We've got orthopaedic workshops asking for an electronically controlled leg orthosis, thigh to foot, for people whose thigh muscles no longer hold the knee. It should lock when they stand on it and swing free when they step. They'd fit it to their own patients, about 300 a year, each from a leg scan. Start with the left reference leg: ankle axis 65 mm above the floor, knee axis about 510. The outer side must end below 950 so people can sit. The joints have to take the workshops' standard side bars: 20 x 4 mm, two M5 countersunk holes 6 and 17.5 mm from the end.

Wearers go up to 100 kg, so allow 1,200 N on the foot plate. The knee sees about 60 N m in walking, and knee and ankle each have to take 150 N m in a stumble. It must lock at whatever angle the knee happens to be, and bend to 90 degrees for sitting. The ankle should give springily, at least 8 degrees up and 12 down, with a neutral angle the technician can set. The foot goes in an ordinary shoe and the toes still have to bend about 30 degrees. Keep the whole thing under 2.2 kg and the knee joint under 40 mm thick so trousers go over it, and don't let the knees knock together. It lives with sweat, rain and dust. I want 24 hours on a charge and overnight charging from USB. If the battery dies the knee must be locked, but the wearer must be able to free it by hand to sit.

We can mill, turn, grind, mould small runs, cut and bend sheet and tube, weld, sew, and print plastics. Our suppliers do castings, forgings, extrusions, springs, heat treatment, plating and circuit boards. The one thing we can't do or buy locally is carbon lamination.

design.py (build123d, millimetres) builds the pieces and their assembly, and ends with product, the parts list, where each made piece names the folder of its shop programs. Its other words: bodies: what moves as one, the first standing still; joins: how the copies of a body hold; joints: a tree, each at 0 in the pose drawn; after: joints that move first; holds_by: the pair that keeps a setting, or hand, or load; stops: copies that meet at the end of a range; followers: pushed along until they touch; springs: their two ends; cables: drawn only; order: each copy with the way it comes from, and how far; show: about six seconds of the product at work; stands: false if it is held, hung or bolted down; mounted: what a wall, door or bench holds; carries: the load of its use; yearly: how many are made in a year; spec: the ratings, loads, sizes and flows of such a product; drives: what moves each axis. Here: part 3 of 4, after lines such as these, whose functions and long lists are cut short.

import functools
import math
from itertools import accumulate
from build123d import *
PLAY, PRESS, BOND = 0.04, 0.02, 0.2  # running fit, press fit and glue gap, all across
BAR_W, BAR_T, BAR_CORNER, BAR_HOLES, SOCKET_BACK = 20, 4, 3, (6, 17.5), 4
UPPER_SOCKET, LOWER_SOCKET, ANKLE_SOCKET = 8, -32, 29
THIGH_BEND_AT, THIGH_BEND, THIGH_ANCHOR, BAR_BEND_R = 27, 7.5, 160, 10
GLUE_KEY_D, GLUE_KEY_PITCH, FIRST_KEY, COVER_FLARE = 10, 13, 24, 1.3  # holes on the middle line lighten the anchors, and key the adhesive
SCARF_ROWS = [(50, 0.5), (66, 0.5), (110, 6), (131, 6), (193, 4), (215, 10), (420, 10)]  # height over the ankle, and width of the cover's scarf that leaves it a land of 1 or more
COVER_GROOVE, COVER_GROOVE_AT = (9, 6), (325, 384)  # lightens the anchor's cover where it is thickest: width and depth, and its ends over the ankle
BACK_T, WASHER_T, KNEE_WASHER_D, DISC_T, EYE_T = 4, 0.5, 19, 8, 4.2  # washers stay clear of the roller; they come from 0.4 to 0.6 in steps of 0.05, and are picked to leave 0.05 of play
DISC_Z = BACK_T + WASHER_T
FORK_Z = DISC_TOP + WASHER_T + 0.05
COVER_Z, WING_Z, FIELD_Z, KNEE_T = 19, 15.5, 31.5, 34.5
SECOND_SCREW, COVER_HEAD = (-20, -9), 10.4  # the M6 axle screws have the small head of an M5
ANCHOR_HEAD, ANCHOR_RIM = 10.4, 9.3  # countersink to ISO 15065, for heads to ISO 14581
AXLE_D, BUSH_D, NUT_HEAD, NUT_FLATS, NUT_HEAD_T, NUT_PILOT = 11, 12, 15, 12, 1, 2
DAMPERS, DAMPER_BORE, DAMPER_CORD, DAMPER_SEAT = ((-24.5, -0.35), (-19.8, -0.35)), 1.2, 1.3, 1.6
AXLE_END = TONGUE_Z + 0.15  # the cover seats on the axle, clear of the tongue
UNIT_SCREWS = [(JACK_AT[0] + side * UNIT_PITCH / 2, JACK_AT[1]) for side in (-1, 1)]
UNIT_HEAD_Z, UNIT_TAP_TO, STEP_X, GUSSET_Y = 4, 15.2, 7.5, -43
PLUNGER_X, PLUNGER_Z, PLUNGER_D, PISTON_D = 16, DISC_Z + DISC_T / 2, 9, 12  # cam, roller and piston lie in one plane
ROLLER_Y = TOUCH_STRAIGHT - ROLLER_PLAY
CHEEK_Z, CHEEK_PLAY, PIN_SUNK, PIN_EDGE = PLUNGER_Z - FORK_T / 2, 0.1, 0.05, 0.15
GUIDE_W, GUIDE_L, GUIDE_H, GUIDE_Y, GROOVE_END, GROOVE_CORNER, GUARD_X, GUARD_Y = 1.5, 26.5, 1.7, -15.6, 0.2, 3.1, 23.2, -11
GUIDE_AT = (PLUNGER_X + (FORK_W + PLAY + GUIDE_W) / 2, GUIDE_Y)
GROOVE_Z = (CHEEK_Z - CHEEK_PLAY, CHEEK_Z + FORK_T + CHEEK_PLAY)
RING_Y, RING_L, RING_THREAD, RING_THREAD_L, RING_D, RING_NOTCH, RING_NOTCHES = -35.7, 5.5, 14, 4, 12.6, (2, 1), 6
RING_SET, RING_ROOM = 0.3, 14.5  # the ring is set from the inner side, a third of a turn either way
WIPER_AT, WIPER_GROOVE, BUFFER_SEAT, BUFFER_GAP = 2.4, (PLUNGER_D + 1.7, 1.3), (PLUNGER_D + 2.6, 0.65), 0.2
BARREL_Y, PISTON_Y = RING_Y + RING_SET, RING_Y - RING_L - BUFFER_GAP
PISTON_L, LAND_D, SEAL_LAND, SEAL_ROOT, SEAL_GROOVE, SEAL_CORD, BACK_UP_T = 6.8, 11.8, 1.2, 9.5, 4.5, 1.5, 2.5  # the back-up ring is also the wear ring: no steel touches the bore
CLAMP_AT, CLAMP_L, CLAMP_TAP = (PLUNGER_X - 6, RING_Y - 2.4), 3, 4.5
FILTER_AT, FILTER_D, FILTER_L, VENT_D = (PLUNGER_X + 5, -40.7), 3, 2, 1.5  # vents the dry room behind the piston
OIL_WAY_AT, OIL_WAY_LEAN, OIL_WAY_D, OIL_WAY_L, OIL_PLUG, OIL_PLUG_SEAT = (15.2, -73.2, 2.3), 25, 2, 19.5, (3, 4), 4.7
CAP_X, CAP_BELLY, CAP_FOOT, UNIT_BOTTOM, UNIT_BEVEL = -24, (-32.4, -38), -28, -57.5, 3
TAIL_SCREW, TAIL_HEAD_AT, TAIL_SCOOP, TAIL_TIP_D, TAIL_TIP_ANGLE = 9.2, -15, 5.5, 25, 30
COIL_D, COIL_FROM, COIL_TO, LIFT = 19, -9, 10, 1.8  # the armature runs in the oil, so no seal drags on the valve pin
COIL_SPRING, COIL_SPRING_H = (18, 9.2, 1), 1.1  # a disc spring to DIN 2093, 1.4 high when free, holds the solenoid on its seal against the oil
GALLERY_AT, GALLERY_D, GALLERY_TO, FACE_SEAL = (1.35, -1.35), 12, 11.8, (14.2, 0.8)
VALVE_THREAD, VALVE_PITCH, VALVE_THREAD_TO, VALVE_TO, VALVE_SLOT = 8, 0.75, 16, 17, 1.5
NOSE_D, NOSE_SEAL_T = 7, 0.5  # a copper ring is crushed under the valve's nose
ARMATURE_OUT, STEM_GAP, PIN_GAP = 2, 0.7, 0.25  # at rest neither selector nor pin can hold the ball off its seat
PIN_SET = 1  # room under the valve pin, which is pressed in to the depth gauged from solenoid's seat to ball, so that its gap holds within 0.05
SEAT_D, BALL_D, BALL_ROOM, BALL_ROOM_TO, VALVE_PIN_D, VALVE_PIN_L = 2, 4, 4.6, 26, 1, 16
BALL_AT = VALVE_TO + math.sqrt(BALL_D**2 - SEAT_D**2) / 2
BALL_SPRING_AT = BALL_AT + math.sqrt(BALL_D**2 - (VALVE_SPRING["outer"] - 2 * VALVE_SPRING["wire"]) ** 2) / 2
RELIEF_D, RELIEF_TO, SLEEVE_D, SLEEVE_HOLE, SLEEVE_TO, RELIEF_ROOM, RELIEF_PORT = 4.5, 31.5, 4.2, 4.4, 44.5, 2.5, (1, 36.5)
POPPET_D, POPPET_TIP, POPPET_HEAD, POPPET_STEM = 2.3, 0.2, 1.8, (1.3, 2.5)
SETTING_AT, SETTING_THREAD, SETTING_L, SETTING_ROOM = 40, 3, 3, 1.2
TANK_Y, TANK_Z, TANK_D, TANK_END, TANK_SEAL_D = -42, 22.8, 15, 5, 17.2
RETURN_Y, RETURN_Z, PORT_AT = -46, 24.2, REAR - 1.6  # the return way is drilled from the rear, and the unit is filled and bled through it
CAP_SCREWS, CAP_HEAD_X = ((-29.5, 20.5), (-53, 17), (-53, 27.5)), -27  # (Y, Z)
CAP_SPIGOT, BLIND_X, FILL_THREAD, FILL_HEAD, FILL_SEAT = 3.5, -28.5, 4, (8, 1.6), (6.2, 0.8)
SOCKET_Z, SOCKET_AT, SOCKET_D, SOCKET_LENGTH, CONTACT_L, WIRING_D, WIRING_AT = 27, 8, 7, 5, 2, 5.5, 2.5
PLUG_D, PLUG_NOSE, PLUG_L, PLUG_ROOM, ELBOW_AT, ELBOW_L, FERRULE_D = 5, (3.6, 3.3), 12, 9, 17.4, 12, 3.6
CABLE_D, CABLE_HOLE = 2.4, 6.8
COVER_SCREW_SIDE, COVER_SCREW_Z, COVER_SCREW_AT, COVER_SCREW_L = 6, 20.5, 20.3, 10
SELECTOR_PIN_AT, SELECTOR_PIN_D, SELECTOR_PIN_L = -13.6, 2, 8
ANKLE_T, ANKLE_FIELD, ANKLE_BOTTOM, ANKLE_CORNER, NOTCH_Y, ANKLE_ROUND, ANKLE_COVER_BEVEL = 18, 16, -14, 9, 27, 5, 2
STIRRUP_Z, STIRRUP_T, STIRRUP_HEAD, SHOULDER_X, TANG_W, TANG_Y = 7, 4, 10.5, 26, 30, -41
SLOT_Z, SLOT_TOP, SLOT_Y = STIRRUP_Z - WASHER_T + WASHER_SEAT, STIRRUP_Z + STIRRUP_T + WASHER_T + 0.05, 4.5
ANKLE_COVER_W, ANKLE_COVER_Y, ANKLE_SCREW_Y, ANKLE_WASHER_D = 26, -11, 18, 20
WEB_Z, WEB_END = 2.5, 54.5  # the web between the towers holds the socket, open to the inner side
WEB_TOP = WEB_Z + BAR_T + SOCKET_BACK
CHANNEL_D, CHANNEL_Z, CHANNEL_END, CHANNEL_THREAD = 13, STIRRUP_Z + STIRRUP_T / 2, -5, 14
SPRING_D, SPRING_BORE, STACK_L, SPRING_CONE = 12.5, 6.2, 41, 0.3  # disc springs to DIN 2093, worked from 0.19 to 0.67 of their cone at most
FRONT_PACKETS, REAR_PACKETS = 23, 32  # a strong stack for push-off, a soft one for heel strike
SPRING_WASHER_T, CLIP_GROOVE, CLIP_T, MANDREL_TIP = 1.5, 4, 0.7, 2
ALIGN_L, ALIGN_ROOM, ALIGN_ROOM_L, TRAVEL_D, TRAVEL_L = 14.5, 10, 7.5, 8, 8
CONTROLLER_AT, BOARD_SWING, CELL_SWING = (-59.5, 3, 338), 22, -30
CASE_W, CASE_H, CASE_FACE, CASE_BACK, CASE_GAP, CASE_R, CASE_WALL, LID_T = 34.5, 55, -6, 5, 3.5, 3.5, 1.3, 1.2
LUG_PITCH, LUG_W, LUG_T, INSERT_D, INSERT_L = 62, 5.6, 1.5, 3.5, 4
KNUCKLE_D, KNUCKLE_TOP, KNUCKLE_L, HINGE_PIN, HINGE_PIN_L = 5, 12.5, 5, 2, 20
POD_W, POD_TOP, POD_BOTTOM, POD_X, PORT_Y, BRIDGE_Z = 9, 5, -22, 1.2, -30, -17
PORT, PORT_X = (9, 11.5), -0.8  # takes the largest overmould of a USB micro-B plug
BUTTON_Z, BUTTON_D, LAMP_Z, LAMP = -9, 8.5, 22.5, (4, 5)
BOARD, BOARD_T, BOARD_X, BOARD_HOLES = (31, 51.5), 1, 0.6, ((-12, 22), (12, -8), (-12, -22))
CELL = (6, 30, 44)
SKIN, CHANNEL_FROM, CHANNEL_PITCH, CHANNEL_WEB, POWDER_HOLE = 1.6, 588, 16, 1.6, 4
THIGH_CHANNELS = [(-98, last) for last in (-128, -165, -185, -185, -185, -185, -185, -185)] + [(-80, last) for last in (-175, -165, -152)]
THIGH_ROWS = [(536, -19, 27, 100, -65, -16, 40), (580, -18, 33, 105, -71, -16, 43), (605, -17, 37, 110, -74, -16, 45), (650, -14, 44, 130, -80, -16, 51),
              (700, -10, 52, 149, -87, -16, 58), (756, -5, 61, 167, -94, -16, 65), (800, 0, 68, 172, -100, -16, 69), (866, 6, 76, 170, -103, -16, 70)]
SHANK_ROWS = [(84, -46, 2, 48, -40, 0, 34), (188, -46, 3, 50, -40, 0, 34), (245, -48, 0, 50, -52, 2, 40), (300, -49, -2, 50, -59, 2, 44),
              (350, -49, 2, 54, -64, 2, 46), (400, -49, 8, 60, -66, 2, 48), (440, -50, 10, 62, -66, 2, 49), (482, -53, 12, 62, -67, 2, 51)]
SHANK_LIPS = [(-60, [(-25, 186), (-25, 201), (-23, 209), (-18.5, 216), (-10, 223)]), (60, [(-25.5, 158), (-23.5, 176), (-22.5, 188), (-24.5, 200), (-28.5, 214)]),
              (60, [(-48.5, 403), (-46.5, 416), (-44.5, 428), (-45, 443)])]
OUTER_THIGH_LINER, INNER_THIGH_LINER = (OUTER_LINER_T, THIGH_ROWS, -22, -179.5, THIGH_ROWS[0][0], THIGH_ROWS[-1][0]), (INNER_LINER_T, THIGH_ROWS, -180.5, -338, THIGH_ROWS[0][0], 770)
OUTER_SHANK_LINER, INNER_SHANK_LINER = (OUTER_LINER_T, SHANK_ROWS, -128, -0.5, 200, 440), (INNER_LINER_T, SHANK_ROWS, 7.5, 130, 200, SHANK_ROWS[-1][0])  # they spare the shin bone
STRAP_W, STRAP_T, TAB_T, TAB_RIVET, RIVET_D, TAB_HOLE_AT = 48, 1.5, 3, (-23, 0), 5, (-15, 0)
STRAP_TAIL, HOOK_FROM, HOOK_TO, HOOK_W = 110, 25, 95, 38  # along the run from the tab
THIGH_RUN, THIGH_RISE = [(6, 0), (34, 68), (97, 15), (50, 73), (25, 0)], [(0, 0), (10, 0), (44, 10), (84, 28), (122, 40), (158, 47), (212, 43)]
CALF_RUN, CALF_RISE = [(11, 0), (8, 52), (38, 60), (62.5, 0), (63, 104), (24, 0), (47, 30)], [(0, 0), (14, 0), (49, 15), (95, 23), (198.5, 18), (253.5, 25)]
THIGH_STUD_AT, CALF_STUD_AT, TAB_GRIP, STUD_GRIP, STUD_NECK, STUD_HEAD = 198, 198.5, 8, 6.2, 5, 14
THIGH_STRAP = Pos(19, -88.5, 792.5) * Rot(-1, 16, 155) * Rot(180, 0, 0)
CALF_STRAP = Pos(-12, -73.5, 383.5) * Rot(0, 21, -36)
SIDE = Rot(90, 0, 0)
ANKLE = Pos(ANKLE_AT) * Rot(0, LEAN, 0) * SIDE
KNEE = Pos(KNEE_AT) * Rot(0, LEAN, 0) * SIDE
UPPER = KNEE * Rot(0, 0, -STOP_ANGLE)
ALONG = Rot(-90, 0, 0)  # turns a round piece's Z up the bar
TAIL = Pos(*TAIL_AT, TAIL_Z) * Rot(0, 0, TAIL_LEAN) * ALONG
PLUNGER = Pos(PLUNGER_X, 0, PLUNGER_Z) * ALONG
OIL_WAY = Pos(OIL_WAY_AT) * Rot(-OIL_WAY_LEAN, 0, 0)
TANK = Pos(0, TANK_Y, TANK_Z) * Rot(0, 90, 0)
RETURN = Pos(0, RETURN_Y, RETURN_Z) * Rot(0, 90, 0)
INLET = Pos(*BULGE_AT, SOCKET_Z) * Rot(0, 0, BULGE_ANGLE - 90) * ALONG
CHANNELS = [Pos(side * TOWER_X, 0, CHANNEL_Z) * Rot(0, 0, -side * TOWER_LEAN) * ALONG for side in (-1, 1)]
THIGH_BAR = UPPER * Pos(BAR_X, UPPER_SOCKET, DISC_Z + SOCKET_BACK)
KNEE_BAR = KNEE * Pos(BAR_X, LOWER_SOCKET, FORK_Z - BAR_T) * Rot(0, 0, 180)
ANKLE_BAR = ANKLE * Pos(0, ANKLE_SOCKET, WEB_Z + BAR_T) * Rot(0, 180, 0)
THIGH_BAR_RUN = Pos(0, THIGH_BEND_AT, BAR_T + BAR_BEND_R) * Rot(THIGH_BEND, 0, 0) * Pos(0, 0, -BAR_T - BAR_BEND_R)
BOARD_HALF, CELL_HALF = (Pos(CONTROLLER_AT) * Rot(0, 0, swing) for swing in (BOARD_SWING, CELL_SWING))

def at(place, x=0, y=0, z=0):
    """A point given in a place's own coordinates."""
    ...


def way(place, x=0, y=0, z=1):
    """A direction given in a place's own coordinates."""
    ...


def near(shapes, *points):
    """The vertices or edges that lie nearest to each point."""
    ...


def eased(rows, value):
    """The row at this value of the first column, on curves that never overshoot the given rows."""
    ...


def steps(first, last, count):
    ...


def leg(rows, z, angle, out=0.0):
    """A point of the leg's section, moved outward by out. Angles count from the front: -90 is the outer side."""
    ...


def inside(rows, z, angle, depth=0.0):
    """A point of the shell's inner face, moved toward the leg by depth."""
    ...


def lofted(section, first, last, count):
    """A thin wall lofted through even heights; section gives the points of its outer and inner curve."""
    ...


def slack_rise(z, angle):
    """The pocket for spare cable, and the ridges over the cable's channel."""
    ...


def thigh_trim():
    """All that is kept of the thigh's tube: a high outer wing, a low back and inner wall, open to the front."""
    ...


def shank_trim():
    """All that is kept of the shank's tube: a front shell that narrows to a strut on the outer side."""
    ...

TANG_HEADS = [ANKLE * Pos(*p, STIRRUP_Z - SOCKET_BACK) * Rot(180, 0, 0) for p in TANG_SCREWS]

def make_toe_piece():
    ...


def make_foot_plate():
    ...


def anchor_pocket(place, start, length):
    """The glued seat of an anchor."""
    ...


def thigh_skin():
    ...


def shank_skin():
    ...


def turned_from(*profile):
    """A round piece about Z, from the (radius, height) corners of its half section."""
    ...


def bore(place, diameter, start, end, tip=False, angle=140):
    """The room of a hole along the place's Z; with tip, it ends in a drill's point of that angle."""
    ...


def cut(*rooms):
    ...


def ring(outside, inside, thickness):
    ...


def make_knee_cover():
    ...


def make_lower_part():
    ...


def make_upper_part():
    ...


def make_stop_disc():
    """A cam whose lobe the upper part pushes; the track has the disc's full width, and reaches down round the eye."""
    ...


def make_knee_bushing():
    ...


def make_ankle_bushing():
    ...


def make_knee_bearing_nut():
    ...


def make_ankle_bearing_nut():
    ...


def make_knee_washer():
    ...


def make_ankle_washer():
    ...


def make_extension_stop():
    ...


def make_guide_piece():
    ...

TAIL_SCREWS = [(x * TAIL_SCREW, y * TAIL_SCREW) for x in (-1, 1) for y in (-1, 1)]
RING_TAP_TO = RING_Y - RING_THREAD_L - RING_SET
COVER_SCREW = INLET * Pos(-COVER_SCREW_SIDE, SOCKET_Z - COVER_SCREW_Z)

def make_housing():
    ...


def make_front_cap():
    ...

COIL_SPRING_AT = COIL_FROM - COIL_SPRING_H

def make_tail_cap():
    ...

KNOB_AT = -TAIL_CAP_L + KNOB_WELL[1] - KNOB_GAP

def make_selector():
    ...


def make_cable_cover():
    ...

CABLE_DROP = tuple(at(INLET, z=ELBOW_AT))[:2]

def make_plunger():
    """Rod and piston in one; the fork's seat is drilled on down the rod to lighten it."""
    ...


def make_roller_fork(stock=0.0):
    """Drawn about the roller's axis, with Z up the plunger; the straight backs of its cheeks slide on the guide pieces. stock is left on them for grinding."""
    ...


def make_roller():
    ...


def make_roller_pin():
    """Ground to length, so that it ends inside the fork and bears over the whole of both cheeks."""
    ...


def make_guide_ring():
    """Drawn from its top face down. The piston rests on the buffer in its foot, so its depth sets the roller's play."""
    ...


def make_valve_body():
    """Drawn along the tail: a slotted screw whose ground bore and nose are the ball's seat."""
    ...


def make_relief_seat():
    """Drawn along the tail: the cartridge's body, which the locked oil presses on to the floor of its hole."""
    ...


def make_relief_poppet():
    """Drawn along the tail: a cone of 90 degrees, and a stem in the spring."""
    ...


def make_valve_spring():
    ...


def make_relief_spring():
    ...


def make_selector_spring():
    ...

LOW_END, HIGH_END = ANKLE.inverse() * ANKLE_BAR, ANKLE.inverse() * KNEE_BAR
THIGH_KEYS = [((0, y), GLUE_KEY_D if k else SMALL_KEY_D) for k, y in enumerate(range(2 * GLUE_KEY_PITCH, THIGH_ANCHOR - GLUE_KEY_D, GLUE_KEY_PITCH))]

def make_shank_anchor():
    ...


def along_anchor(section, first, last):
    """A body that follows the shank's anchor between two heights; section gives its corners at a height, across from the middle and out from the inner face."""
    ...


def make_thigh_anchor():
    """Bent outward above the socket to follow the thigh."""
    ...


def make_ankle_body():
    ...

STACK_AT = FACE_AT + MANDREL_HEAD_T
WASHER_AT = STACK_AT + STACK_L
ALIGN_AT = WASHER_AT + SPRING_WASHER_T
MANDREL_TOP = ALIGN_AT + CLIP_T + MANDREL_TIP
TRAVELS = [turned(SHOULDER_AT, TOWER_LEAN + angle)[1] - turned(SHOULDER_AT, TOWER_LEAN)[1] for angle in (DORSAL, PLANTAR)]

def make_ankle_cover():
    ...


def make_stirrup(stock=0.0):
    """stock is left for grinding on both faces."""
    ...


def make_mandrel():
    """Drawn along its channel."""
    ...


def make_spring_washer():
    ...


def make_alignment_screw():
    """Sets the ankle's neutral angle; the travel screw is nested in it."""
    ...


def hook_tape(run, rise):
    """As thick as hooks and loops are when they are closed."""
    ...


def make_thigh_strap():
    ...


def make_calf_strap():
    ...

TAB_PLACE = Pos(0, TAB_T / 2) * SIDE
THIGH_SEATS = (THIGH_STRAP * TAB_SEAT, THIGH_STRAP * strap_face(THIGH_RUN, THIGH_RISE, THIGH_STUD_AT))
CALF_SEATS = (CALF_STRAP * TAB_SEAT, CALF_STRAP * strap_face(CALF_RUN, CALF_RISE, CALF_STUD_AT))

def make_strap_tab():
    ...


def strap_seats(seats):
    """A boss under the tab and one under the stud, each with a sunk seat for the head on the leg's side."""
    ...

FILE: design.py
def make_thigh_shell():
    bar = THIGH_BAR * THIGH_BAR_RUN
    with BuildPart() as shell:
        add(thigh_skin())
        rooms = []
        for k, (first, last) in enumerate(THIGH_CHANNELS):
            low, angles = CHANNEL_FROM + k * CHANNEL_PITCH, steps(first, last, 9)
            rooms.append(lofted(lambda z: ([leg(THIGH_ROWS, z, a, -SKIN) for a in angles], [inside(THIGH_ROWS, z, a, -SKIN) for a in angles]), low, low + CHANNEL_PITCH - CHANNEL_WEB, 3))
            for angle in (first - 3, last + 3):  # ways out for the powder
                mouth, floor = (inside(THIGH_ROWS, low + CHANNEL_PITCH / 2, angle, depth) for depth in (1, -SKIN - 1))
                rooms.append(bore(Plane(mouth, z_dir=floor - mouth).location, POWDER_HOLE, 0, (floor - mouth).length))
        add(rooms, mode=Mode.SUBTRACT)
        cut(anchor_pocket(bar, -5, THIGH_ANCHOR))
        cut(*[bore(bar * Pos(0, y), POWDER_HOLE, 0, -14) for y in (THIGH_KEYS[2][1], THIGH_ANCHOR - POWDER_HOLE / 2)])  # the adhesive is pressed in at one hole until it shows at the other
        strap_seats(THIGH_SEATS)
    return shell.part


def from_inside(half, face_x, y0, y1, z0, z1):
    """A pocket behind a face of the controller, open to the leg."""
    a, b = at(half, face_x, y0, z0), at(half, face_x, y1, z0)
    return Solid.extrude(Face(Wire.make_polygon([a, b, b + Vector(0, 0, z1 - z0), a + Vector(0, 0, z1 - z0)])), Vector(22, 0, 0))


CASE_MID, LUG_X = CASE_GAP + CASE_W / 2, CASE_BACK - LID_T - LUG_T
LUGS = [half * Pos(LUG_X, side * CASE_MID, end * LUG_PITCH / 2) * Rot(0, 90, 0) for half, side in ((BOARD_HALF, -1), (CELL_HALF, 1)) for end in (-1, 1)]


def anchor_way(gap=0.0):
    """The way from the leg's side to the shank anchor's bed, which flares so that the cover's front edge is glued on a long scarf and ends on a land."""
    half, deep = BAR_W / 2 + 0.3 - gap, 16

    def section(height):
        scarf, = eased(SCARF_ROWS, height)
        return [(-half, -BOND / 2), (-half - scarf, -BOND / 2 - scarf / COVER_FLARE), (-half - scarf, -deep), (half, -deep), (half, -BOND / 2)]

    return along_anchor(section, WEB_END + 1.6 + gap, HIGH_END.position.Y)


def make_anchor_cover():
    with BuildPart() as cover:
        add(shank_skin())
        add(anchor_way(BOND), mode=Mode.INTERSECT)
        cut(bore(KNEE * Pos(CABLE_DROP), CABLE_HOLE, -10, WING_Z))
        with BuildSketch(Plane(ANKLE * Pos(HIGH_END.position.X, sum(COVER_GROOVE_AT) / 2, HIGH_END.position.Z))):
            SlotOverall(COVER_GROOVE_AT[1] - COVER_GROOVE_AT[0], COVER_GROOVE[0], rotation=90)
        extrude(amount=-COVER_GROOVE[1], mode=Mode.SUBTRACT)
    return cover.part


def make_shank_shell():
    far, high = CASE_GAP + CASE_W, CASE_H / 2 + 0.3
    y0, y1 = at(BOARD_HALF, CASE_FACE + 1, -far).Y - 0.3, at(CELL_HALF, CASE_FACE + 1, far).Y + 0.3
    with BuildPart() as shell:
        add(shank_skin())
        cut(ANKLE * Solid.make_box(60, 40, 20, Plane((-30, WEB_END + 1.6 - 40, WEB_TOP + 0.15 - 20))))
        cut(*[bore(ANKLE * Pos(0, ANKLE_SOCKET + y), 6, WEB_TOP, WEB_TOP + 0.8) for y in BAR_HOLES])  # room for the anchor screws' tips
        for reach, lip in SHANK_LIPS:
            with BuildSketch(Plane.YZ):
                with BuildLine():
                    Spline(lip)
                    Polyline(lip[-1], (0, lip[-1][1]), (0, lip[0][1]), lip[0])
                make_face()
            extrude(amount=reach, mode=Mode.SUBTRACT)
        half = BAR_W / 2 + 0.3
        cut(anchor_way(), along_anchor(lambda height: [(-half, -1), (half, -1), (half, BAR_T + BOND / 2), (-half, BAR_T + BOND / 2)], WEB_END, HIGH_END.position.Y))
        with BuildSketch(Plane.YZ.offset(CONTROLLER_AT[0] - 10)):  # the controller is set into a window from inside
            with Locations(((y0 + y1) / 2, CONTROLLER_AT[2])):
                RectangleRounded(y1 - y0, 2 * high, 2)
        extrude(amount=48, mode=Mode.SUBTRACT)
        cut(from_inside(BOARD_HALF, POD_X - POD_W / 2 - 0.3, 3 - far, -far - POD_W - 0.3, POD_BOTTOM - 0.3, POD_TOP + PLUG_L + 8))
        for half, side in ((BOARD_HALF, -1), (CELL_HALF, 1)):
            cut(from_inside(half, LUG_X, side * CASE_MID - 4.5, side * CASE_MID + 4.5, -LUG_PITCH / 2 - 3.3, LUG_PITCH / 2 + 3.3))
        cut(*[bore(lug, INSERT_D - 0.04, 0, -INSERT_L - 0.6) for lug in LUGS], *[bore(lug, LUG_W + 0.4, LUG_T, 20) for lug in LUGS])
        cut(BOARD_HALF * Solid.make_box(14, PORT[1], 30, Plane((PORT_X + PORT[0] / 2 - 14, PORT_Y - PORT[1] / 2, -high - 28))))  # room for the charging plug
        cut(bore(KNEE * Pos(CABLE_DROP), CABLE_HOLE, -10, WING_Z))
        strap_seats(CALF_SEATS)
    return shell.part


def liner(thickness, rows, first, last, low, high, trim):
    """A foam pad that lies on the inside of a shell between two angles."""
    section = lambda z: [[inside(rows, z, a, depth) for a in steps(first, last, 25)] for depth in (0, thickness)]
    with BuildPart() as pad:
        add(lofted(section, low, high, 16))
        add(trim, mode=Mode.INTERSECT)
    return pad.part


def make_outer_thigh_liner():
    return liner(*OUTER_THIGH_LINER, thigh_trim())


def make_inner_thigh_liner():
    return liner(*INNER_THIGH_LINER, thigh_trim())


def make_outer_shank_liner():
    return liner(*OUTER_SHANK_LINER, shank_trim())


def make_inner_shank_liner():
    return liner(*INNER_SHANK_LINER, shank_trim())


# ================================================================ Controller
def case_outline(side, inset=0.0):
    with BuildSketch(Plane.YZ, mode=Mode.PRIVATE) as outline:
        with Locations((side * CASE_MID, 0)):
            RectangleRounded(CASE_W - 2 * inset, CASE_H - 2 * inset, CASE_R - inset)
    return outline.sketch


def lug_outline(side, width):
    with BuildSketch(Plane.YZ, mode=Mode.PRIVATE) as lugs:
        with Locations((side * CASE_MID, 0)):
            SlotCenterToCenter(LUG_PITCH, width, rotation=90)
            with Locations((0, LUG_PITCH / 2), (0, -LUG_PITCH / 2)):
                Circle(1.4, mode=Mode.SUBTRACT)
    return lugs.sketch


def half_case(side, knuckles):
    """An open box with two lugs and its share of the hinge."""
    with BuildPart() as case:
        extrude(Pos(CASE_FACE, 0) * case_outline(side), amount=CASE_BACK - CASE_FACE)
        fillet(case.edges().group_by(Axis.X)[0], 2)
        extrude(Pos(LUG_X, 0) * lug_outline(side, LUG_W), amount=LUG_T)
        extrude(Pos(LUG_X + LUG_T, 0) * lug_outline(side, LUG_W + 0.5), amount=5, mode=Mode.SUBTRACT)
        for k in knuckles:
            with BuildSketch(Plane.XY.offset(KNUCKLE_TOP - k * KNUCKLE_L - 0.2)):
                Circle(KNUCKLE_D / 2)
                with Locations((0, side * (CASE_GAP + 0.5) / 2)):
                    Rectangle(KNUCKLE_D - 1, CASE_GAP + 0.5)
                Circle(HINGE_PIN / 2 + (0.15 if side > 0 else 0.05), mode=Mode.SUBTRACT)
            extrude(amount=0.4 - KNUCKLE_L)
        extrude(Pos(CASE_FACE + CASE_WALL, 0) * case_outline(side, CASE_WALL + 0.3), amount=15, mode=Mode.SUBTRACT)
        extrude(Pos(CASE_BACK - LID_T, 0) * case_outline(side, 0.9), amount=5, mode=Mode.SUBTRACT)
        cut(bore(Pos(-2, 0, BRIDGE_Z) * SIDE, 3.4, 0, -side * (CASE_GAP + 3)))
    return case.part


BOARD_PLACE = Plane((BOARD_X + BOARD_T, -CASE_MID, 0), x_dir=(0, -1, 0), z_dir=(-1, 0, 0)).location
POD_SOCKET = Pos(POD_X, -CASE_GAP - CASE_W - POD_W / 2 + 0.3, POD_TOP - SOCKET_LENGTH)
BUTTON, LAMP_AT = (Pos(CASE_FACE, -CASE_MID, z) * Rot(0, -90, 0) for z in (BUTTON_Z, LAMP_Z))


def make_board_case():
    far = -CASE_GAP - CASE_W
    with BuildPart() as case:
        add(half_case(-1, (0, 2, 4)))
        with BuildSketch(Plane.YZ.offset(POD_X - POD_W / 2)):  # pod for the cable's socket
            with BuildLine():
                Polyline((far + 0.5, POD_BOTTOM), (far + 0.5, POD_TOP), (far - POD_W, POD_TOP), (far - POD_W, POD_BOTTOM + 14))
                TangentArc((far - POD_W, POD_BOTTOM + 14), (far + 0.5, POD_BOTTOM), tangent=(0, -1))
            make_face()
        extrude(amount=POD_W)
        cut(bore(POD_SOCKET, SOCKET_D, 0, 10), bore(POD_SOCKET * Pos(-0.8, 0), 4.5, -5.5, 0), bore(POD_SOCKET * Pos(-2.2, 0, -3) * SIDE, 3, 0, -7.5))
        for p in BOARD_HOLES:
            add(bore(BOARD_PLACE * Pos(p), 4.8, BOARD_T, BOARD_X + BOARD_T - CASE_FACE - 1))
            cut(bore(BOARD_PLACE * Pos(p), 1.7, BOARD_T, BOARD_T + 6))
        cut(bore(BUTTON, BUTTON_D, 1, -2), LAMP_AT * Solid.make_box(LAMP[1], LAMP[0], 3, Plane((-LAMP[1] / 2, -LAMP[0] / 2, -2))))
        with BuildSketch(Plane.XY.offset(-CASE_H / 2)):  # USB micro-B port
            with Locations((PORT_X, PORT_Y)):
                RectangleRounded(*PORT, 1)
        extrude(amount=2, mode=Mode.SUBTRACT)
    return case.part


def make_cell_case():
    return half_case(1, (1, 3))


def make_case_lid():
    """Its ears lie on the lugs, under the controller's screws."""
    with BuildPart() as lid:
        for outline in (case_outline(0, 1.1), lug_outline(0, LUG_W)):
            extrude(Pos(CASE_BACK - LID_T, 0) * outline, amount=LID_T)
    return lid.part


def make_lamp_window():
    with BuildPart() as window:
        Box(LAMP[1] - BOND, LAMP[0] - BOND, CASE_WALL, align=(Align.CENTER, Align.CENTER, Align.MAX))
        with Locations((-0.6, 0, -CASE_WALL)):
            Box(LAMP[1] - 0.2, LAMP[0] + 2, 2.5, align=(Align.CENTER, Align.CENTER, Align.MAX))
    return window.part


def make_board():
    with BuildPart() as board:
        with BuildSketch():
            RectangleRounded(*BOARD, 2)
            with Locations(*BOARD_HOLES):
                Circle(1.2, mode=Mode.SUBTRACT)
        extrude(amount=BOARD_T)
    return board.part


# ================================================================ Bought parts
def hex_socket(across, top, depth):
    with BuildSketch(Plane.XY.offset(top), mode=Mode.PRIVATE) as socket:
        RegularPolygon(across / 2, 6, major_radius=False)
    return Solid.extrude(socket.face(), Vector(0, 0, -depth))


def shank_profile(size, length):
    return (size / 2, -length + 0.12 * size), (0.38 * size, -length), (0, -length)


def cap_screw(size, length, head, key):
    return turned_from((0, size), (0.45 * head, size), (head / 2, 0.9 * size), (head / 2, 0), (size / 2, 0), *shank_profile(size, length)) - hex_socket(key, size, 0.55 * size)


def pan_screw(size, length, head, height):
    with BuildPart() as screw:
        add(turned_from((0, height), (0.29 * head, height), (head / 2, 0.45 * height), (head / 2, 0), (size / 2, 0), *shank_profile(size, length)))
        with Locations(Pos(Z=height), Pos(Z=height) * Rot(0, 0, 90)):
            Box(0.5 * head, 0.12 * head, height, mode=Mode.SUBTRACT)
    return screw.part


def set_screw(size, length, key):
    return turned_from((0, 0), (size / 2, 0), *shank_profile(size, length)) - hex_socket(key, 0, 0.39 * min(size, length))


def six_lobe_screw(size, length, head, rim=None):
    """Flush in a countersink that is head across; a standard head is blunted to rim."""
    edge = [(rim / 2, 0), (rim / 2, (rim - head) / 2)] if rim else [(head / 2, 0)]
    with BuildPart() as screw:
        add(turned_from((0, 0), *edge, (size / 2, (size - head) / 2), *shank_profile(size, length)))
        with BuildSketch():
            Circle(0.21 * head)
            with PolarLocations(0.23 * head, 6):
                Circle(0.075 * head, mode=Mode.SUBTRACT)
        extrude(amount=-1.8, mode=Mode.SUBTRACT)
    return screw.part


def make_blind_screw():
    head, height = FILL_HEAD
    return turned_from((0, height), (head / 2 - 0.4, height), (head / 2, height - 0.4), (head / 2, 0), (FILL_THREAD / 2, 0), *shank_profile(FILL_THREAD, BLIND_L)) - hex_socket(2, height, 2)


def dowel(size, length):
    edge = size / 10
    return turned_from((0, 0), (size / 2 - edge, 0), (size / 2, edge), (size / 2, length - edge), (size / 2 - edge, length), (0, length))


def o_ring(inside, cord):
    with BuildPart() as seal:
        Torus((inside + cord) / 2, cord / 2)
    return seal.part


def rivet(grip):
    head, height = 4.4, 3
    with BuildPart() as piece:
        with BuildSketch(Plane.XZ):
            with BuildLine():
                TangentArc((0, height), (head, 0), tangent=(1, 0))
                Polyline((head, 0), (RIVET_D / 2, 0), (RIVET_D / 2, -grip), (head, -grip))
                TangentArc((0, -grip - height), (head, -grip), tangent=(1, 0))
                Line((0, -grip - height), (0, height))
            make_face()
        revolve(axis=Axis.Z)
    return piece.part


def make_strap_stud():
    neck, head, end = STUD_NECK / 2, STUD_HEAD / 2, 2.2 - STUD_GRIP
    with BuildPart() as stud:
        with BuildSketch(Plane.XZ):
            with BuildLine():
                TangentArc((0, 1.8), (head, 0.4), tangent=(1, 0))
                Polyline((head, 0.4), (head, 0), (neck, 0), (neck, end), (1.5, end), (1.5, 0.6), (0, 0.6), (0, 1.8))
            make_face()
        revolve(axis=Axis.Z)
    return stud.part


def make_insert():
    return turned_from((1.25, 0), (INSERT_D / 2, 0), (INSERT_D / 2, -INSERT_L), (1.25, -INSERT_L))


def make_ball():
    with BuildPart() as ball:
        Sphere(BALL_D / 2)
    return ball.part


VALVE_PIN_AT, BLIND_L = BALL_AT - BALL_D / 2 - PIN_GAP - VALVE_PIN_L, FILL_THREAD + FILL_SEAT[1] - 1
ARMATURE = (9, -6, 5)  # diameter and ends
BYPASS_D, BYPASS_R = 1.5, 3.1  # two holes through the armature let the oil pass from one end to the other


def make_solenoid():
    nose, pole = VALVE_PIN_D / 2 + 0.1, ARMATURE[2] + LIFT + 0.1
    return turned_from((2.03, COIL_FROM), (COIL_D / 2, COIL_FROM), (COIL_D / 2, COIL_TO), (nose, COIL_TO), (nose, pole),
                       (ARMATURE[0] / 2 + 0.03, pole), (ARMATURE[0] / 2 + 0.03, ARMATURE[1]), (2.03, ARMATURE[1]))


def make_armature():
    (size, back, top), hole = ARMATURE, VALVE_PIN_D / 2 - 0.005
    with BuildPart() as armature:
        add(turned_from((0, COIL_FROM - ARMATURE_OUT), (2, COIL_FROM - ARMATURE_OUT), (2, back), (size / 2, back), (size / 2, top), (hole, top), (hole, VALVE_PIN_AT - PIN_SET), (0, VALVE_PIN_AT - PIN_SET)))
        cut(*[bore(Pos(side * BYPASS_R, 0), BYPASS_D, back, top) for side in (-1, 1)])
    return armature.part


def make_solenoid_spring():
    outside, inside, thickness = COIL_SPRING
    return turned_from((outside / 2, 0), (outside / 2, thickness), (inside / 2, COIL_SPRING_H), (inside / 2, COIL_SPRING_H - thickness))


def make_fill_valve():
    seat, shank, (head, height), (groove, deep) = CAP_X + CAP_SPIGOT, FILL_THREAD / 2, FILL_HEAD, FILL_SEAT
    return turned_from((0.6, seat - FILL_THREAD), (shank, seat - FILL_THREAD), (shank, seat + deep), (groove / 2, seat + deep), (groove / 2, seat), (head / 2, seat),
                       (head / 2, seat + height), (1.75, seat + height), (1.75, seat + height + 3), (0.6, seat + height + 3))


def make_air_bladder():
    """Its neck is turned inward over the fill valve's nipple."""
    neck, end, radius, wall = CAP_X + CAP_SPIGOT + FILL_HEAD[1], TANK_END - 0.8, TANK_D / 2 - 0.3, 0.5
    with BuildPart() as bladder:
        with BuildSketch(Plane.XZ) as section:
            Polygon((1.7, neck), (radius, neck), (radius, end), (0, end), (0, end - wall), (radius - wall, end - wall), (radius - wall, neck + wall), (2.5, neck + wall), (2.5, neck + 3), (1.7, neck + 3), align=None)
            fillet(near(section.vertices(), (radius, neck), (radius, end)), 2.5)
            fillet(near(section.vertices(), (radius - wall, neck + wall), (radius - wall, end - wall)), 2.5 - wall)
        revolve(axis=Axis.Z)
    return bladder.part


def make_cable_socket():
    outside, (nose, depth) = (SOCKET_D - 0.06) / 2, PLUG_NOSE
    return turned_from((0, -CONTACT_L), (1.2, -CONTACT_L), (1.2, 0), (outside, 0), (outside, SOCKET_LENGTH), (nose / 2, SOCKET_LENGTH), (nose / 2, SOCKET_LENGTH - depth), (0, SOCKET_LENGTH - depth))


def plug_nose(length):
    nose, depth = PLUG_NOSE
    return turned_from((0, -depth), (nose / 2 - 0.3, -depth), (nose / 2, 0.3 - depth), (nose / 2, 0), (PLUG_D / 2, 0), (PLUG_D / 2, length), (0, length))


def make_cable_plug():
    with BuildPart() as plug:
        add([plug_nose(PLUG_L / 2), bore(Pos(), FERRULE_D, 0, PLUG_L)])
    return plug.part


def make_knee_plug():
    """Angled toward the leg."""
    elbow = Pos(Z=ELBOW_AT - SOCKET_AT - SOCKET_LENGTH)
    with BuildPart() as plug:
        add([plug_nose(elbow.position.Z), bore(elbow * ALONG, FERRULE_D, 0, ELBOW_L)])
        with Locations(elbow):
            Box(PLUG_D, PLUG_D, PLUG_D)
    return plug.part


def spring_stack(packets):
    """Packets of nested disc springs, set face to face."""
    outside, inside = [], []
    for k in range(packets + 1):
        z, gaping, closed = k * STACK_L / packets, (outside, inside)[k % 2], (inside, outside)[k % 2]
        rim, root = (SPRING_D / 2, SPRING_BORE / 2)[k % 2], (SPRING_BORE / 2 + 0.4, SPRING_D / 2 - 0.4)[k % 2]
        gaping += [(rim, z - SPRING_CONE)] * (k > 0) + [(root, z)] + [(rim, z + SPRING_CONE)] * (k < packets)
        closed += [((SPRING_BORE / 2, SPRING_D / 2)[k % 2], z)] * (k in (0, packets))
    return turned_from(*outside, *inside[::-1])


def make_e_clip():
    with BuildPart() as clip:
        with BuildSketch():
            Circle(4.5)
            Circle(CLIP_GROOVE / 2, mode=Mode.SUBTRACT)
            Polygon((0, -1.7), (6, -1.7), (6, 1.7), (0, 1.7), align=None, mode=Mode.SUBTRACT)
        extrude(amount=CLIP_T)
    return clip.part


def make_mode_button():
    neck = BUTTON_D / 2
    return turned_from((0, 0.9), (2, 0.75), (neck - 0.5, 0.3), (neck, 0), (neck, -CASE_WALL), (neck + 1, -CASE_WALL), (neck + 1, -CASE_WALL - 0.8), (1.2, -CASE_WALL - 0.8), (1.2, -4.2), (0, -4.2))


def make_cell():
    with BuildPart() as cell:
        Box(*CELL)
        fillet(cell.edges().filter_by(Axis.Z), 1.5)
    return cell.part


# ================================================================ Assembly
FLIP = Rot(180, 0, 0)
UNIT, SEAL = KNEE * TAIL, KNEE * PLUNGER * Pos(Z=RING_Y)
ROLLER, PISTON = (KNEE * PLUNGER * Pos(Z=y) for y in (ROLLER_Y, PISTON_Y))
TOWERS = [ANKLE * channel for channel in CHANNELS]
BOARD_AT = BOARD_HALF * BOARD_PLACE
SOCKETS = (KNEE * INLET * Pos(Z=SOCKET_AT), BOARD_HALF * POD_SOCKET)
CELL_X = CASE_FACE + CASE_WALL + CELL[0] / 2
CLAMP_TIP = PLUNGER_Z - math.sqrt(RING_THREAD**2 / 4 - (PLUNGER_X - CLAMP_AT[0] - 0.38 * 3) ** 2)
TRAVEL_AT = [MANDREL_TOP + travel + TRAVEL_L for travel in TRAVELS]

if __name__ == "__main__":
    assembly = Compound(children=[
        Pos() * make_foot_plate(),  # Foot plate-1
        Pos() * make_toe_piece(),  # Toe piece-1
        ANKLE * make_stirrup(),  # Stirrup-1
        ANKLE * Pos(Z=STIRRUP_Z) * make_ankle_bushing(),  # Ankle bushing-1
        ANKLE * make_ankle_body(),  # Ankle body-1
        ANKLE * make_ankle_cover(),  # Ankle cover-1
        ANKLE * make_ankle_bearing_nut(),  # Ankle bearing nut-1
        *[ANKLE * Pos(Z=z) * make_ankle_washer() for z in (STIRRUP_Z - WASHER_T, SLOT_TOP - WASHER_T)],  # Ankle sliding washer
        *[tower * make_mandrel() for tower in TOWERS],  # Mandrel
        TOWERS[0] * Pos(Z=STACK_AT) * spring_stack(FRONT_PACKETS),  # Front spring stack-1
        TOWERS[1] * Pos(Z=STACK_AT) * spring_stack(REAR_PACKETS),  # Rear spring stack-1
        *[tower * Pos(Z=WASHER_AT) * make_spring_washer() for tower in TOWERS],  # Thrust washer
        *[tower * Pos(Z=ALIGN_AT) * make_e_clip() for tower in TOWERS],  # Retainer
        *[tower * Pos(Z=ALIGN_AT) * make_alignment_screw() for tower in TOWERS],  # Alignment screw
        *[tower * Pos(Z=z) * set_screw(TRAVEL_D, TRAVEL_L, 4) for tower, z in zip(TOWERS, TRAVEL_AT)],  # Travel screw

        *[place * six_lobe_screw(6, 14, COVER_HEAD) for place in (ANKLE * Pos(Z=ANKLE_FIELD), KNEE * Pos(Z=COVER_Z))],  # Axle screw
        *[place * six_lobe_screw(5, 14, COVER_HEAD) for place in (ANKLE * Pos(0, ANKLE_SCREW_Y, ANKLE_FIELD), KNEE * Pos(*SECOND_SCREW, COVER_Z))],  # Cover screw
        ANKLE * make_shank_anchor(),  # Shank anchor-1
        THIGH_BAR * make_thigh_anchor(),  # Thigh anchor-1
        *[bar * Pos(0, y, BAR_T) * six_lobe_screw(5, BAR_T + SOCKET_BACK, ANCHOR_HEAD, ANCHOR_RIM) for bar in (ANKLE_BAR, KNEE_BAR, THIGH_BAR) for y in BAR_HOLES],  # Anchor screw
        *[head * six_lobe_screw(5, BAR_T + SOCKET_BACK, ANCHOR_HEAD, ANCHOR_RIM) for head in TANG_HEADS],  # Stirrup screw
        Pos() * make_anchor_cover(),  # Anchor cover-1
        Pos() * make_shank_shell(),  # Shank shell-1
        Pos() * make_thigh_shell(),  # Thigh shell-1
        Pos() * make_outer_shank_liner(),  # Outer shank liner-1
        Pos() * make_inner_shank_liner(),  # Inner shank liner-1
        Pos() * make_outer_thigh_liner(),  # Outer thigh liner-1
        Pos() * make_inner_thigh_liner(),  # Inner thigh liner-1
        CALF_STRAP * make_calf_strap(),  # Calf strap-1
        THIGH_STRAP * make_thigh_strap(),  # Thigh strap-1
        CALF_STRAP * hook_tape(CALF_RUN, CALF_RISE),  # Calf hook tape-1
        THIGH_STRAP * hook_tape(THIGH_RUN, THIGH_RISE),  # Thigh hook tape-1
        *[place * TAB_PLACE * make_strap_tab() for place in (CALF_STRAP, THIGH_STRAP)],  # Strap tab
        *[seats[0] * rivet(TAB_GRIP) for seats in (CALF_SEATS, THIGH_SEATS)],  # Tab rivet
        *[seats[1] * make_strap_stud() for seats in (CALF_SEATS, THIGH_SEATS)],  # Strap stud
        *[seats[1] * Pos(Z=-STUD_GRIP) * FLIP * pan_screw(3, 6, 5.6, 2.4) for seats in (CALF_SEATS, THIGH_SEATS)],  # Stud screw
        KNEE * make_lower_part(),  # Lower part-1
        UPPER * make_upper_part(),  # Upper part-1
        UPPER * make_stop_disc(),  # Stop disc-1
        KNEE * Pos(Z=DISC_Z) * make_knee_bushing(),  # Knee bushing-1
        KNEE * make_knee_bearing_nut(),  # Knee bearing nut-1
        *[KNEE * Pos(Z=z) * make_knee_washer() for z in (BACK_T, FORK_Z - WASHER_T)],  # Knee sliding washer
        KNEE * make_extension_stop(),  # Extension stop-1
        *[KNEE * Pos(*p, FORK_Z - DAMPER_SEAT + DAMPER_CORD / 2) * o_ring(DAMPER_BORE, DAMPER_CORD) for p in DAMPERS],  # Stop damper
        *[KNEE * Pos(*GUIDE_AT, z) * make_guide_piece() for z in (GROOVE_Z[0], GROOVE_Z[1] - GUIDE_H)],  # Guide piece
        KNEE * make_knee_cover(),  # Knee cover-1
        KNEE * make_housing(),  # Housing-1
        *[KNEE * Pos(*p, UNIT_HEAD_Z) * FLIP * cap_screw(4, 10, 7, 3) for p in UNIT_SCREWS],  # Unit screw
        KNEE * PLUNGER * make_plunger(),  # Plunger-1
        ROLLER * make_roller_fork(),  # Roller fork-1
        KNEE * Pos(PLUNGER_X, ROLLER_Y, DISC_Z) * make_roller(),  # Roller-1
        KNEE * Pos(PLUNGER_X, ROLLER_Y, CHEEK_Z + PIN_SUNK) * make_roller_pin(),  # Roller pin-1
        SEAL * make_guide_ring(),  # Guide ring-1
        SEAL * Pos(Z=-WIPER_AT) * o_ring(PLUNGER_D, 1),  # Wiper-1
        SEAL * Pos(Z=(BUFFER_SEAT[1] - BUFFER_GAP) / 2 - RING_L) * o_ring(PLUNGER_D, 1),  # Buffer-1
        PISTON * Pos(Z=-SEAL_LAND - BACK_UP_T) * ring(PISTON_D - PLAY, SEAL_ROOT, BACK_UP_T),  # Back-up ring-1
        PISTON * Pos(Z=-SEAL_LAND - (BACK_UP_T + SEAL_GROOVE) / 2) * o_ring(SEAL_ROOT, SEAL_CORD),  # Plunger seal-1
        KNEE * Pos(*CLAMP_AT, CLAMP_TIP - CLAMP_L) * FLIP * set_screw(3, CLAMP_L, 1.5),  # Clamp screw-1
        UNIT * make_valve_body(),  # Valve body-1
        UNIT * Pos(*GALLERY_AT, COIL_TO + FACE_SEAL[1] / 2) * o_ring(GALLERY_D, 1),  # Valve seal-1
        UNIT * Pos(Z=VALVE_TO) * ring(NOSE_D, BALL_ROOM, NOSE_SEAL_T),  # Nose seal-1
        UNIT * make_relief_seat(),  # Relief seat-1
        UNIT * make_relief_poppet(),  # Relief poppet-1
        UNIT * Pos(Z=RELIEF_TO + POPPET_HEAD) * make_relief_spring(),  # Relief spring-1
        UNIT * Pos(Z=SETTING_AT + SETTING_L) * set_screw(SETTING_THREAD, SETTING_L, 1.5),  # Relief screw-1
        KNEE * OIL_WAY * dowel(OIL_PLUG[0] + PRESS, OIL_PLUG[1]),  # Oil way plug-1
        UNIT * Pos(Z=BALL_AT) * make_ball(),  # Valve ball-1
        UNIT * Pos(Z=BALL_SPRING_AT) * make_valve_spring(),  # Valve spring-1
        UNIT * Pos(Z=VALVE_PIN_AT) * dowel(VALVE_PIN_D, VALVE_PIN_L),  # Valve pin-1
        UNIT * make_solenoid(),  # Solenoid-1
        UNIT * make_armature(),  # Solenoid armature-1
        UNIT * Pos(Z=COIL_SPRING_AT) * make_solenoid_spring(),  # Solenoid spring-1
        UNIT * make_tail_cap(),  # Tail cap-1
        *[UNIT * Pos(*p, TAIL_HEAD_AT) * FLIP * cap_screw(2.5, 20, 4.5, 2) for p in TAIL_SCREWS],  # Closing screw
        UNIT * make_selector(),  # Selector-1
        UNIT * Pos(0, SELECTOR_PIN_L / 2, SELECTOR_PIN_AT) * SIDE * dowel(SELECTOR_PIN_D, SELECTOR_PIN_L),  # Selector pin-1
        UNIT * Pos(Z=KNOB_AT) * make_selector_spring(),  # Selector spring-1
        KNEE * Pos(FILTER_AT) * dowel(FILTER_D + 0.09, FILTER_L),  # Air filter-1
        KNEE * make_front_cap(),  # Front cap-1
        *[KNEE * Pos(CAP_HEAD_X, *p) * Rot(0, -90, 0) * cap_screw(2.5, 8, 4.5, 2) for p in CAP_SCREWS],  # Front cap screw
        KNEE * TANK * Pos(Z=CAP_X + 0.4) * o_ring(TANK_D, 1),  # Front cap seal-1
        KNEE * TANK * make_fill_valve(),  # Fill valve-1
        KNEE * TANK * make_air_bladder(),  # Air bladder-1
        *[KNEE * port * make_blind_screw() for port in (TANK * Pos(Z=BLIND_X) * FLIP, RETURN * Pos(Z=PORT_AT))],  # Blind screw
        *[KNEE * seat * Pos(Z=FILL_SEAT[1] / 2) * o_ring(FILL_THREAD, 1) for seat in (TANK * Pos(Z=CAP_X + CAP_SPIGOT), TANK * Pos(Z=BLIND_X), RETURN * Pos(Z=PORT_AT) * FLIP)],  # Fill port seal
        KNEE * make_cable_cover(),  # Cable cover-1
        KNEE * COVER_SCREW * Pos(Z=COVER_SCREW_AT) * pan_screw(3, COVER_SCREW_L, 5.6, 2.4),  # Cable cover screw-1
        *[place * make_cable_socket() for place in SOCKETS],  # Cable socket
        SOCKETS[0] * Pos(Z=SOCKET_LENGTH) * make_knee_plug(),  # Knee plug-1
        SOCKETS[1] * Pos(Z=SOCKET_LENGTH) * make_cable_plug(),  # Cable plug-1
        BOARD_HALF * make_board_case(),  # Board case-1
        CELL_HALF * make_cell_case(),  # Cell case-1
        *[half * Pos(0, side * CASE_MID) * make_case_lid() for half, side in ((BOARD_HALF, -1), (CELL_HALF, 1))],  # Case lid
        BOARD_HALF * Pos(Z=-HINGE_PIN_L / 2) * dowel(HINGE_PIN, HINGE_PIN_L),  # Hinge pin-1
        BOARD_AT * make_board(),  # Controller board-1
        *[BOARD_AT * Pos(p) * FLIP * pan_screw(2.2, 6.5, 4.2, 1.8) for p in BOARD_HOLES],  # Board screw
        CELL_HALF * Pos(CELL_X, CASE_MID, 2.5) * make_cell(),  # Cell-1
        BOARD_HALF * BUTTON * make_mode_button(),  # Mode button-1
        BOARD_HALF * LAMP_AT * make_lamp_window(),  # Lamp window-1
        *[lug * make_insert() for lug in LUGS],  # Insert
        *[lug * Pos(Z=LUG_T + LID_T) * pan_screw(2.5, 6, 5, 2.1) for lug in LUGS],  # Controller screw
    ])


# ================================================================ Product
def made(folder, material, finish, **more):
    return {"folder": folder, "material": material, "finish": finish, **more}


def thread(male, size, pitch, start, end, place=Pos()):
    return {"male": male, "d": size, "pitch": pitch, "from": tuple(at(place, z=start)), "to": tuple(at(place, z=end))}


def copies(name, *numbers):
    return [f"{name}-{n}" for n in numbers]


def put(names, place=None, direction=(0, 0, 1), travel=40, **more):
    """A step of the order: names come from that direction of the place."""
    step = {"put": [names] if isinstance(names, str) else names, **more}
    return step if place is None else {**step, "from": tuple(way(place, *direction)), "travel": travel}


def group(name, *steps_aside):
    return {"group": name, "steps": list(steps_aside)}


def countersunk(size, pitch, length, head, standard=""):
    return {"bought": f"{standard} countersunk screw M{size}x{length} with six-lobe socket".strip(), "finish": "stainless steel", "material": "stainless steel 304",
            "threads": [thread(True, size, pitch, (size - head) / 2, -length)]}


def spring_unit(n):
    tower = TOWERS[n - 1]
    return [group(f"spring unit {n}", put(f"Mandrel-{n}"), put(STACKS[n - 1], tower, travel=55), put(f"Thrust washer-{n}", tower, travel=10), put(f"Retainer-{n}", tower, (-1, 0, 0), 10)),
            put(f"@spring unit {n}", tower, travel=70), put(f"Alignment screw-{n}", tower, travel=25), put(f"Travel screw-{n}", tower, travel=20)]


def strapping(name, n, place, seats):
    return [put(f"Strap tab-{n}", seats[0], travel=20), put(f"Tab rivet-{n}", seats[0], travel=20), group(f"{name} strap", put(f"{name} strap-1"), put(f"{name} hook tape-1", place, travel=80)),
            put(f"@{name} strap", in_place="threaded"), put(f"Strap stud-{n}", seats[1], travel=10), put(f"Stud screw-{n}", seats[1], INWARD, 12)]


ALLOY, STAINLESS, HARD_STEEL = "aluminium 7075-T6", "stainless steel 303", "stainless steel 420"
CARBON, BLACK, SILVER, WEBBING = "#1b1a1b paint", "#262424 plastic", "aluminium", "#242222 fabric"
STACKS = ["Front spring stack-1", "Rear spring stack-1"]
DOWN, RISE, INWARD = (0, -1, 0), (0, 1, 0), (0, 0, -1)
CONTROLLER = ["Board case-1", "Cell case-1", *copies("Case lid", 1, 2), "Hinge pin-1", "Controller board-1", *copies("Board screw", 1, 2, 3), "Cell-1", "Mode button-1", "Lamp window-1"]
SHANK = [*[c for name in ("Ankle sliding washer", "Thrust washer", "Alignment screw", "Travel screw", "Axle screw", "Cover screw", "Knee sliding washer", "Guide piece",
                          "Stop damper", "Unit screw", "Cable socket", "Blind screw") for c in copies(name, 1, 2)],
         *[c for name in ("Front cap screw", "Fill port seal") for c in copies(name, 1, 2, 3)],
         *[c for name in ("Anchor screw", "Closing screw", "Insert", "Controller screw") for c in copies(name, 1, 2, 3, 4)], *CONTROLLER, *STACKS,
         *[f"{name}-1" for name in ("Shank shell", "Shank anchor", "Anchor cover", "Ankle body", "Ankle cover", "Ankle bearing nut", "Outer shank liner", "Inner shank liner", "Calf strap", "Calf hook tape",
                                    "Strap tab", "Tab rivet", "Strap stud", "Stud screw", "Lower part", "Knee bearing nut", "Extension stop", "Knee cover", "Housing", "Guide ring", "Wiper", "Buffer",
                                    "Clamp screw", "Valve body", "Valve seal", "Nose seal", "Valve spring", "Relief seat", "Relief spring", "Relief screw", "Oil way plug", "Solenoid", "Solenoid spring",
                                    "Tail cap", "Selector spring", "Air filter", "Front cap", "Front cap seal", "Fill valve", "Air bladder", "Cable cover", "Cable cover screw", "Knee plug", "Cable plug")]]
THIGH = ["Upper part-1", "Stop disc-1", "Knee bushing-1", "Thigh anchor-1", *copies("Anchor screw", 5, 6), "Thigh shell-1", "Outer thigh liner-1", "Inner thigh liner-1", "Thigh strap-1",
         "Thigh hook tape-1", "Strap tab-2", "Tab rivet-2", "Strap stud-2", "Stud screw-2"]
SOLENOID = f"tubular push solenoid {COIL_D} x {COIL_TO - COIL_FROM} with wet, pressure-balanced armature and override pin, 3.7 V 7.5 ohm, {LIFT} mm stroke"
DISC_SPRINGS = f"disc springs DIN 2093 B {SPRING_D} x {SPRING_BORE} x 0.5"
BALL_LIFT = LIFT - PIN_GAP


def lead(place, *point, toward=None):
    return ["shank", tuple(at(place, *point))] + ([tuple(way(place, *toward))] if toward else [])


def wires(size, *points):
    """A red and a black lead side by side; a point is a place, a spot in it, the way across the pair, and the way that the pair runs."""
    return [{"d": size, "finish": colour, "through": [lead(place, *(Vector(spot) + Vector(across) * side * (size + 0.15) / 2), toward=toward) for place, spot, across, toward in points]}
            for side, colour in ((-1, "red plastic"), (1, "black plastic"))]


def in_channel(z, angle, depth):
    return ["shank", tuple(inside(SHANK_ROWS, z, angle, depth - slack_rise(z, angle)))]


product = {
    "name": "Knee-ankle-foot orthosis with electrohydraulic stance-control knee",
    "yearly": 300,
    "pieces": {
        "Foot plate": made("foot_plate", ALLOY, CARBON),
        "Toe piece": made("toe_piece", "PA12", CARBON, flexible=True),
        "Shank shell": made("shank_shell", "PA12", CARBON),
        "Anchor cover": made("anchor_cover", "PA12", BLACK),
        "Thigh shell": made("thigh_shell", "PA12", CARBON),
        "Outer shank liner": made("outer_shank_liner", "foam", "#0e0c0c foam"),
        "Inner shank liner": made("inner_shank_liner", "foam", "#0e0c0c foam"),
        "Outer thigh liner": made("outer_thigh_liner", "foam", "#0e0c0c foam"),
        "Inner thigh liner": made("inner_thigh_liner", "foam", "#0e0c0c foam"),
        "Calf strap": made("calf_strap", "fabric", WEBBING),
        "Thigh strap": made("thigh_strap", "fabric", WEBBING),
        "Strap tab": made("strap_tab", ALLOY, "#262424 aluminium"),
        "Shank anchor": made("shank_anchor", HARD_STEEL, "stainless steel"),
        "Thigh anchor": made("thigh_anchor", HARD_STEEL, "stainless steel"),
        "Stirrup": made("stirrup", HARD_STEEL, "stainless steel"),
        "Ankle body": made("ankle_body", ALLOY, "#b4b5b2 aluminium"),
        "Ankle cover": made("ankle_cover", ALLOY, "#b4b5b2 aluminium"),
        "Ankle bushing": made("ankle_bushing", "phosphor bronze", "bronze"),
        "Ankle bearing nut": made("ankle_bearing_nut", HARD_STEEL, "stainless steel", threads=[thread(False, 6, 1, 0, SLOT_TOP + NUT_PILOT)]),
        "Ankle sliding washer": made("ankle_washer", "acetal (POM)", BLACK),
        "Mandrel": made("mandrel", HARD_STEEL, "stainless steel"),
        "Thrust washer": made("thrust_washer", "stainless steel 304", "stainless steel"),
        "Alignment screw": made("alignment_screw", STAINLESS, "stainless steel", threads=[thread(True, CHANNEL_THREAD, 1, 0, ALIGN_L), thread(False, TRAVEL_D, 1.25, ALIGN_ROOM_L, ALIGN_L)]),
        "Lower part": made("lower_part", ALLOY, "#a6a49f aluminium"),
        "Upper part": made("upper_part", HARD_STEEL, "#a6a49f steel"),
        "Stop disc": made("stop_disc", "case-hardening steel 16MnCr5", "chrome"),
        "Knee bushing": made("knee_bushing", "phosphor bronze", "bronze"),
        "Knee bearing nut": made("knee_bearing_nut", HARD_STEEL, "stainless steel", threads=[thread(False, 6, 1, 0, AXLE_END)]),
        "Knee sliding washer": made("knee_washer", "acetal (POM)", BLACK),
        "Extension stop": made("extension_stop", "stainless steel 304", "stainless steel"),
        "Guide piece": made("guide_piece", "phosphor bronze", "bronze"),
        "Knee cover": made("knee_cover", ALLOY, SILVER),
        "Housing": made("housing", ALLOY, SILVER, threads=[thread(False, RING_THREAD, 1, RING_Y + RING_SET, RING_TAP_TO, PLUNGER), thread(False, VALVE_THREAD, VALVE_PITCH, GALLERY_TO, VALVE_THREAD_TO, TAIL)]),
        "Front cap": made("front_cap", ALLOY, SILVER),
        "Tail cap": made("tail_cap", ALLOY, SILVER),
        "Plunger": made("plunger", HARD_STEEL, "stainless steel"),
        "Roller fork": made("roller_fork", HARD_STEEL, "stainless steel"),
        # Disc and roller are hard-chromed against sweat and rain; track, roller's bore, guide pieces and axle get a water-resistant PTFE grease
        "Roller": made("roller", "bearing steel 100Cr6", "chrome"),
        "Roller pin": made("roller_pin", HARD_STEEL, "stainless steel"),
        "Guide ring": made("guide_ring", "phosphor bronze", "bronze", threads=[thread(True, RING_THREAD, 1, 0, -RING_THREAD_L)]),
        "Valve body": made("valve_body", HARD_STEEL, "stainless steel", threads=[thread(True, VALVE_THREAD, VALVE_PITCH, GALLERY_TO, VALVE_THREAD_TO - 0.2)]),
        "Relief seat": made("relief_seat", HARD_STEEL, "stainless steel", threads=[thread(False, SETTING_THREAD, 0.5, SETTING_AT - SETTING_ROOM, SLEEVE_TO)]),
        "Relief poppet": made("relief_poppet", HARD_STEEL, "stainless steel"),
        "Relief spring": made("relief_spring", "spring steel", "steel"),
        "Valve spring": made("valve_spring", "stainless steel 304", "stainless steel"),
        "Selector": made("selector", ALLOY, "#dcdee0 aluminium"),
        "Selector spring": made("selector_spring", "stainless steel 304", "stainless steel"),
        "Cable cover": made("cable_cover", "PA12", "#c4c6c8 paint"),
        "Board case": made("board_case", "PA12", BLACK),
        "Cell case": made("cell_case", "PA12", BLACK),
        "Case lid": made("case_lid", "PA12", BLACK),
        "Lamp window": made("lamp_window", "resin", "clear"),
        "Controller board": made("controller_board", "FR4", "green"),
        # The screws of both joints and the ankle's setting screws go in with medium threadlocker
        "Axle screw": countersunk(6, 1, 14, COVER_HEAD),
        "Cover screw": countersunk(5, 0.8, 14, COVER_HEAD),
        "Anchor screw": countersunk(5, 0.8, BAR_T + SOCKET_BACK, ANCHOR_HEAD, "ISO 14581"),
        "Stirrup screw": countersunk(5, 0.8, BAR_T + SOCKET_BACK, ANCHOR_HEAD, "ISO 14581"),
        "Unit screw": {"bought": "ISO4762 M4x10"},
        "Closing screw": {"bought": "ISO4762 M2.5x20"},
        "Front cap screw": {"bought": "ISO4762 M2.5x8"},
        "Cable cover screw": {"bought": f"ISO7045 M3x{COVER_SCREW_L}"},
        "Controller screw": {"bought": "ISO7045 M2.5x6"},
        "Board screw": {"bought": "TAPPING 2.2x6.5"},
        "Travel screw": {"bought": "ISO4026 M8x8"},
        "Clamp screw": {"bought": f"ISO4026 M3x{CLAMP_L}"},  # with a soft tip that spares the ring's thread
        "Blind screw": {"bought": "screw plug M4 with hexagon socket", "finish": "stainless steel", "material": "stainless steel 304", "threads": [thread(True, FILL_THREAD, 0.7, 0, -BLIND_L)]},
        "Insert": {"bought": "INSERT M2.5x4"},
        "Retainer": {"bought": "DIN6799 4"},
        "Tab rivet": {"bought": f"RIVET {RIVET_D}x{TAB_GRIP}"},
        "Strap stud": {"bought": f"binding post {STUD_NECK} x 4 with a head of {STUD_HEAD}, tapped M3", "finish": "nickel brass", "material": "brass C360", "threads": [thread(False, 3, 0.5, 2.2 - STUD_GRIP, 0.6)]},
        "Stud screw": {"bought": "ISO7045 M3x6"},
        **{f"{name} hook tape": {"bought": f"hook tape {HOOK_W} wide, {HOOK_TO - HOOK_FROM} long", "finish": WEBBING, "material": "fabric", "grams": 1} for name in ("Calf", "Thigh")},
        "Relief screw": {"bought": f"ISO4026 M{SETTING_THREAD}x{SETTING_L}"},  # set with an oil-proof threadlocker
        "Oil way plug": {"bought": f"expansion plug {OIL_PLUG[0]} x {OIL_PLUG[1]} with tapered pin, for 1400 bar", "finish": "aluminium", "material": ALLOY},
        "Solenoid spring": {"bought": "disc spring DIN 2093 A {} x {} x {}".format(*COIL_SPRING), "finish": "blackened steel", "material": "spring steel"},
        "Valve pin": {"bought": f"hardened and ground pin {VALVE_PIN_D} x {VALVE_PIN_L}", "finish": "stainless steel", "material": HARD_STEEL},
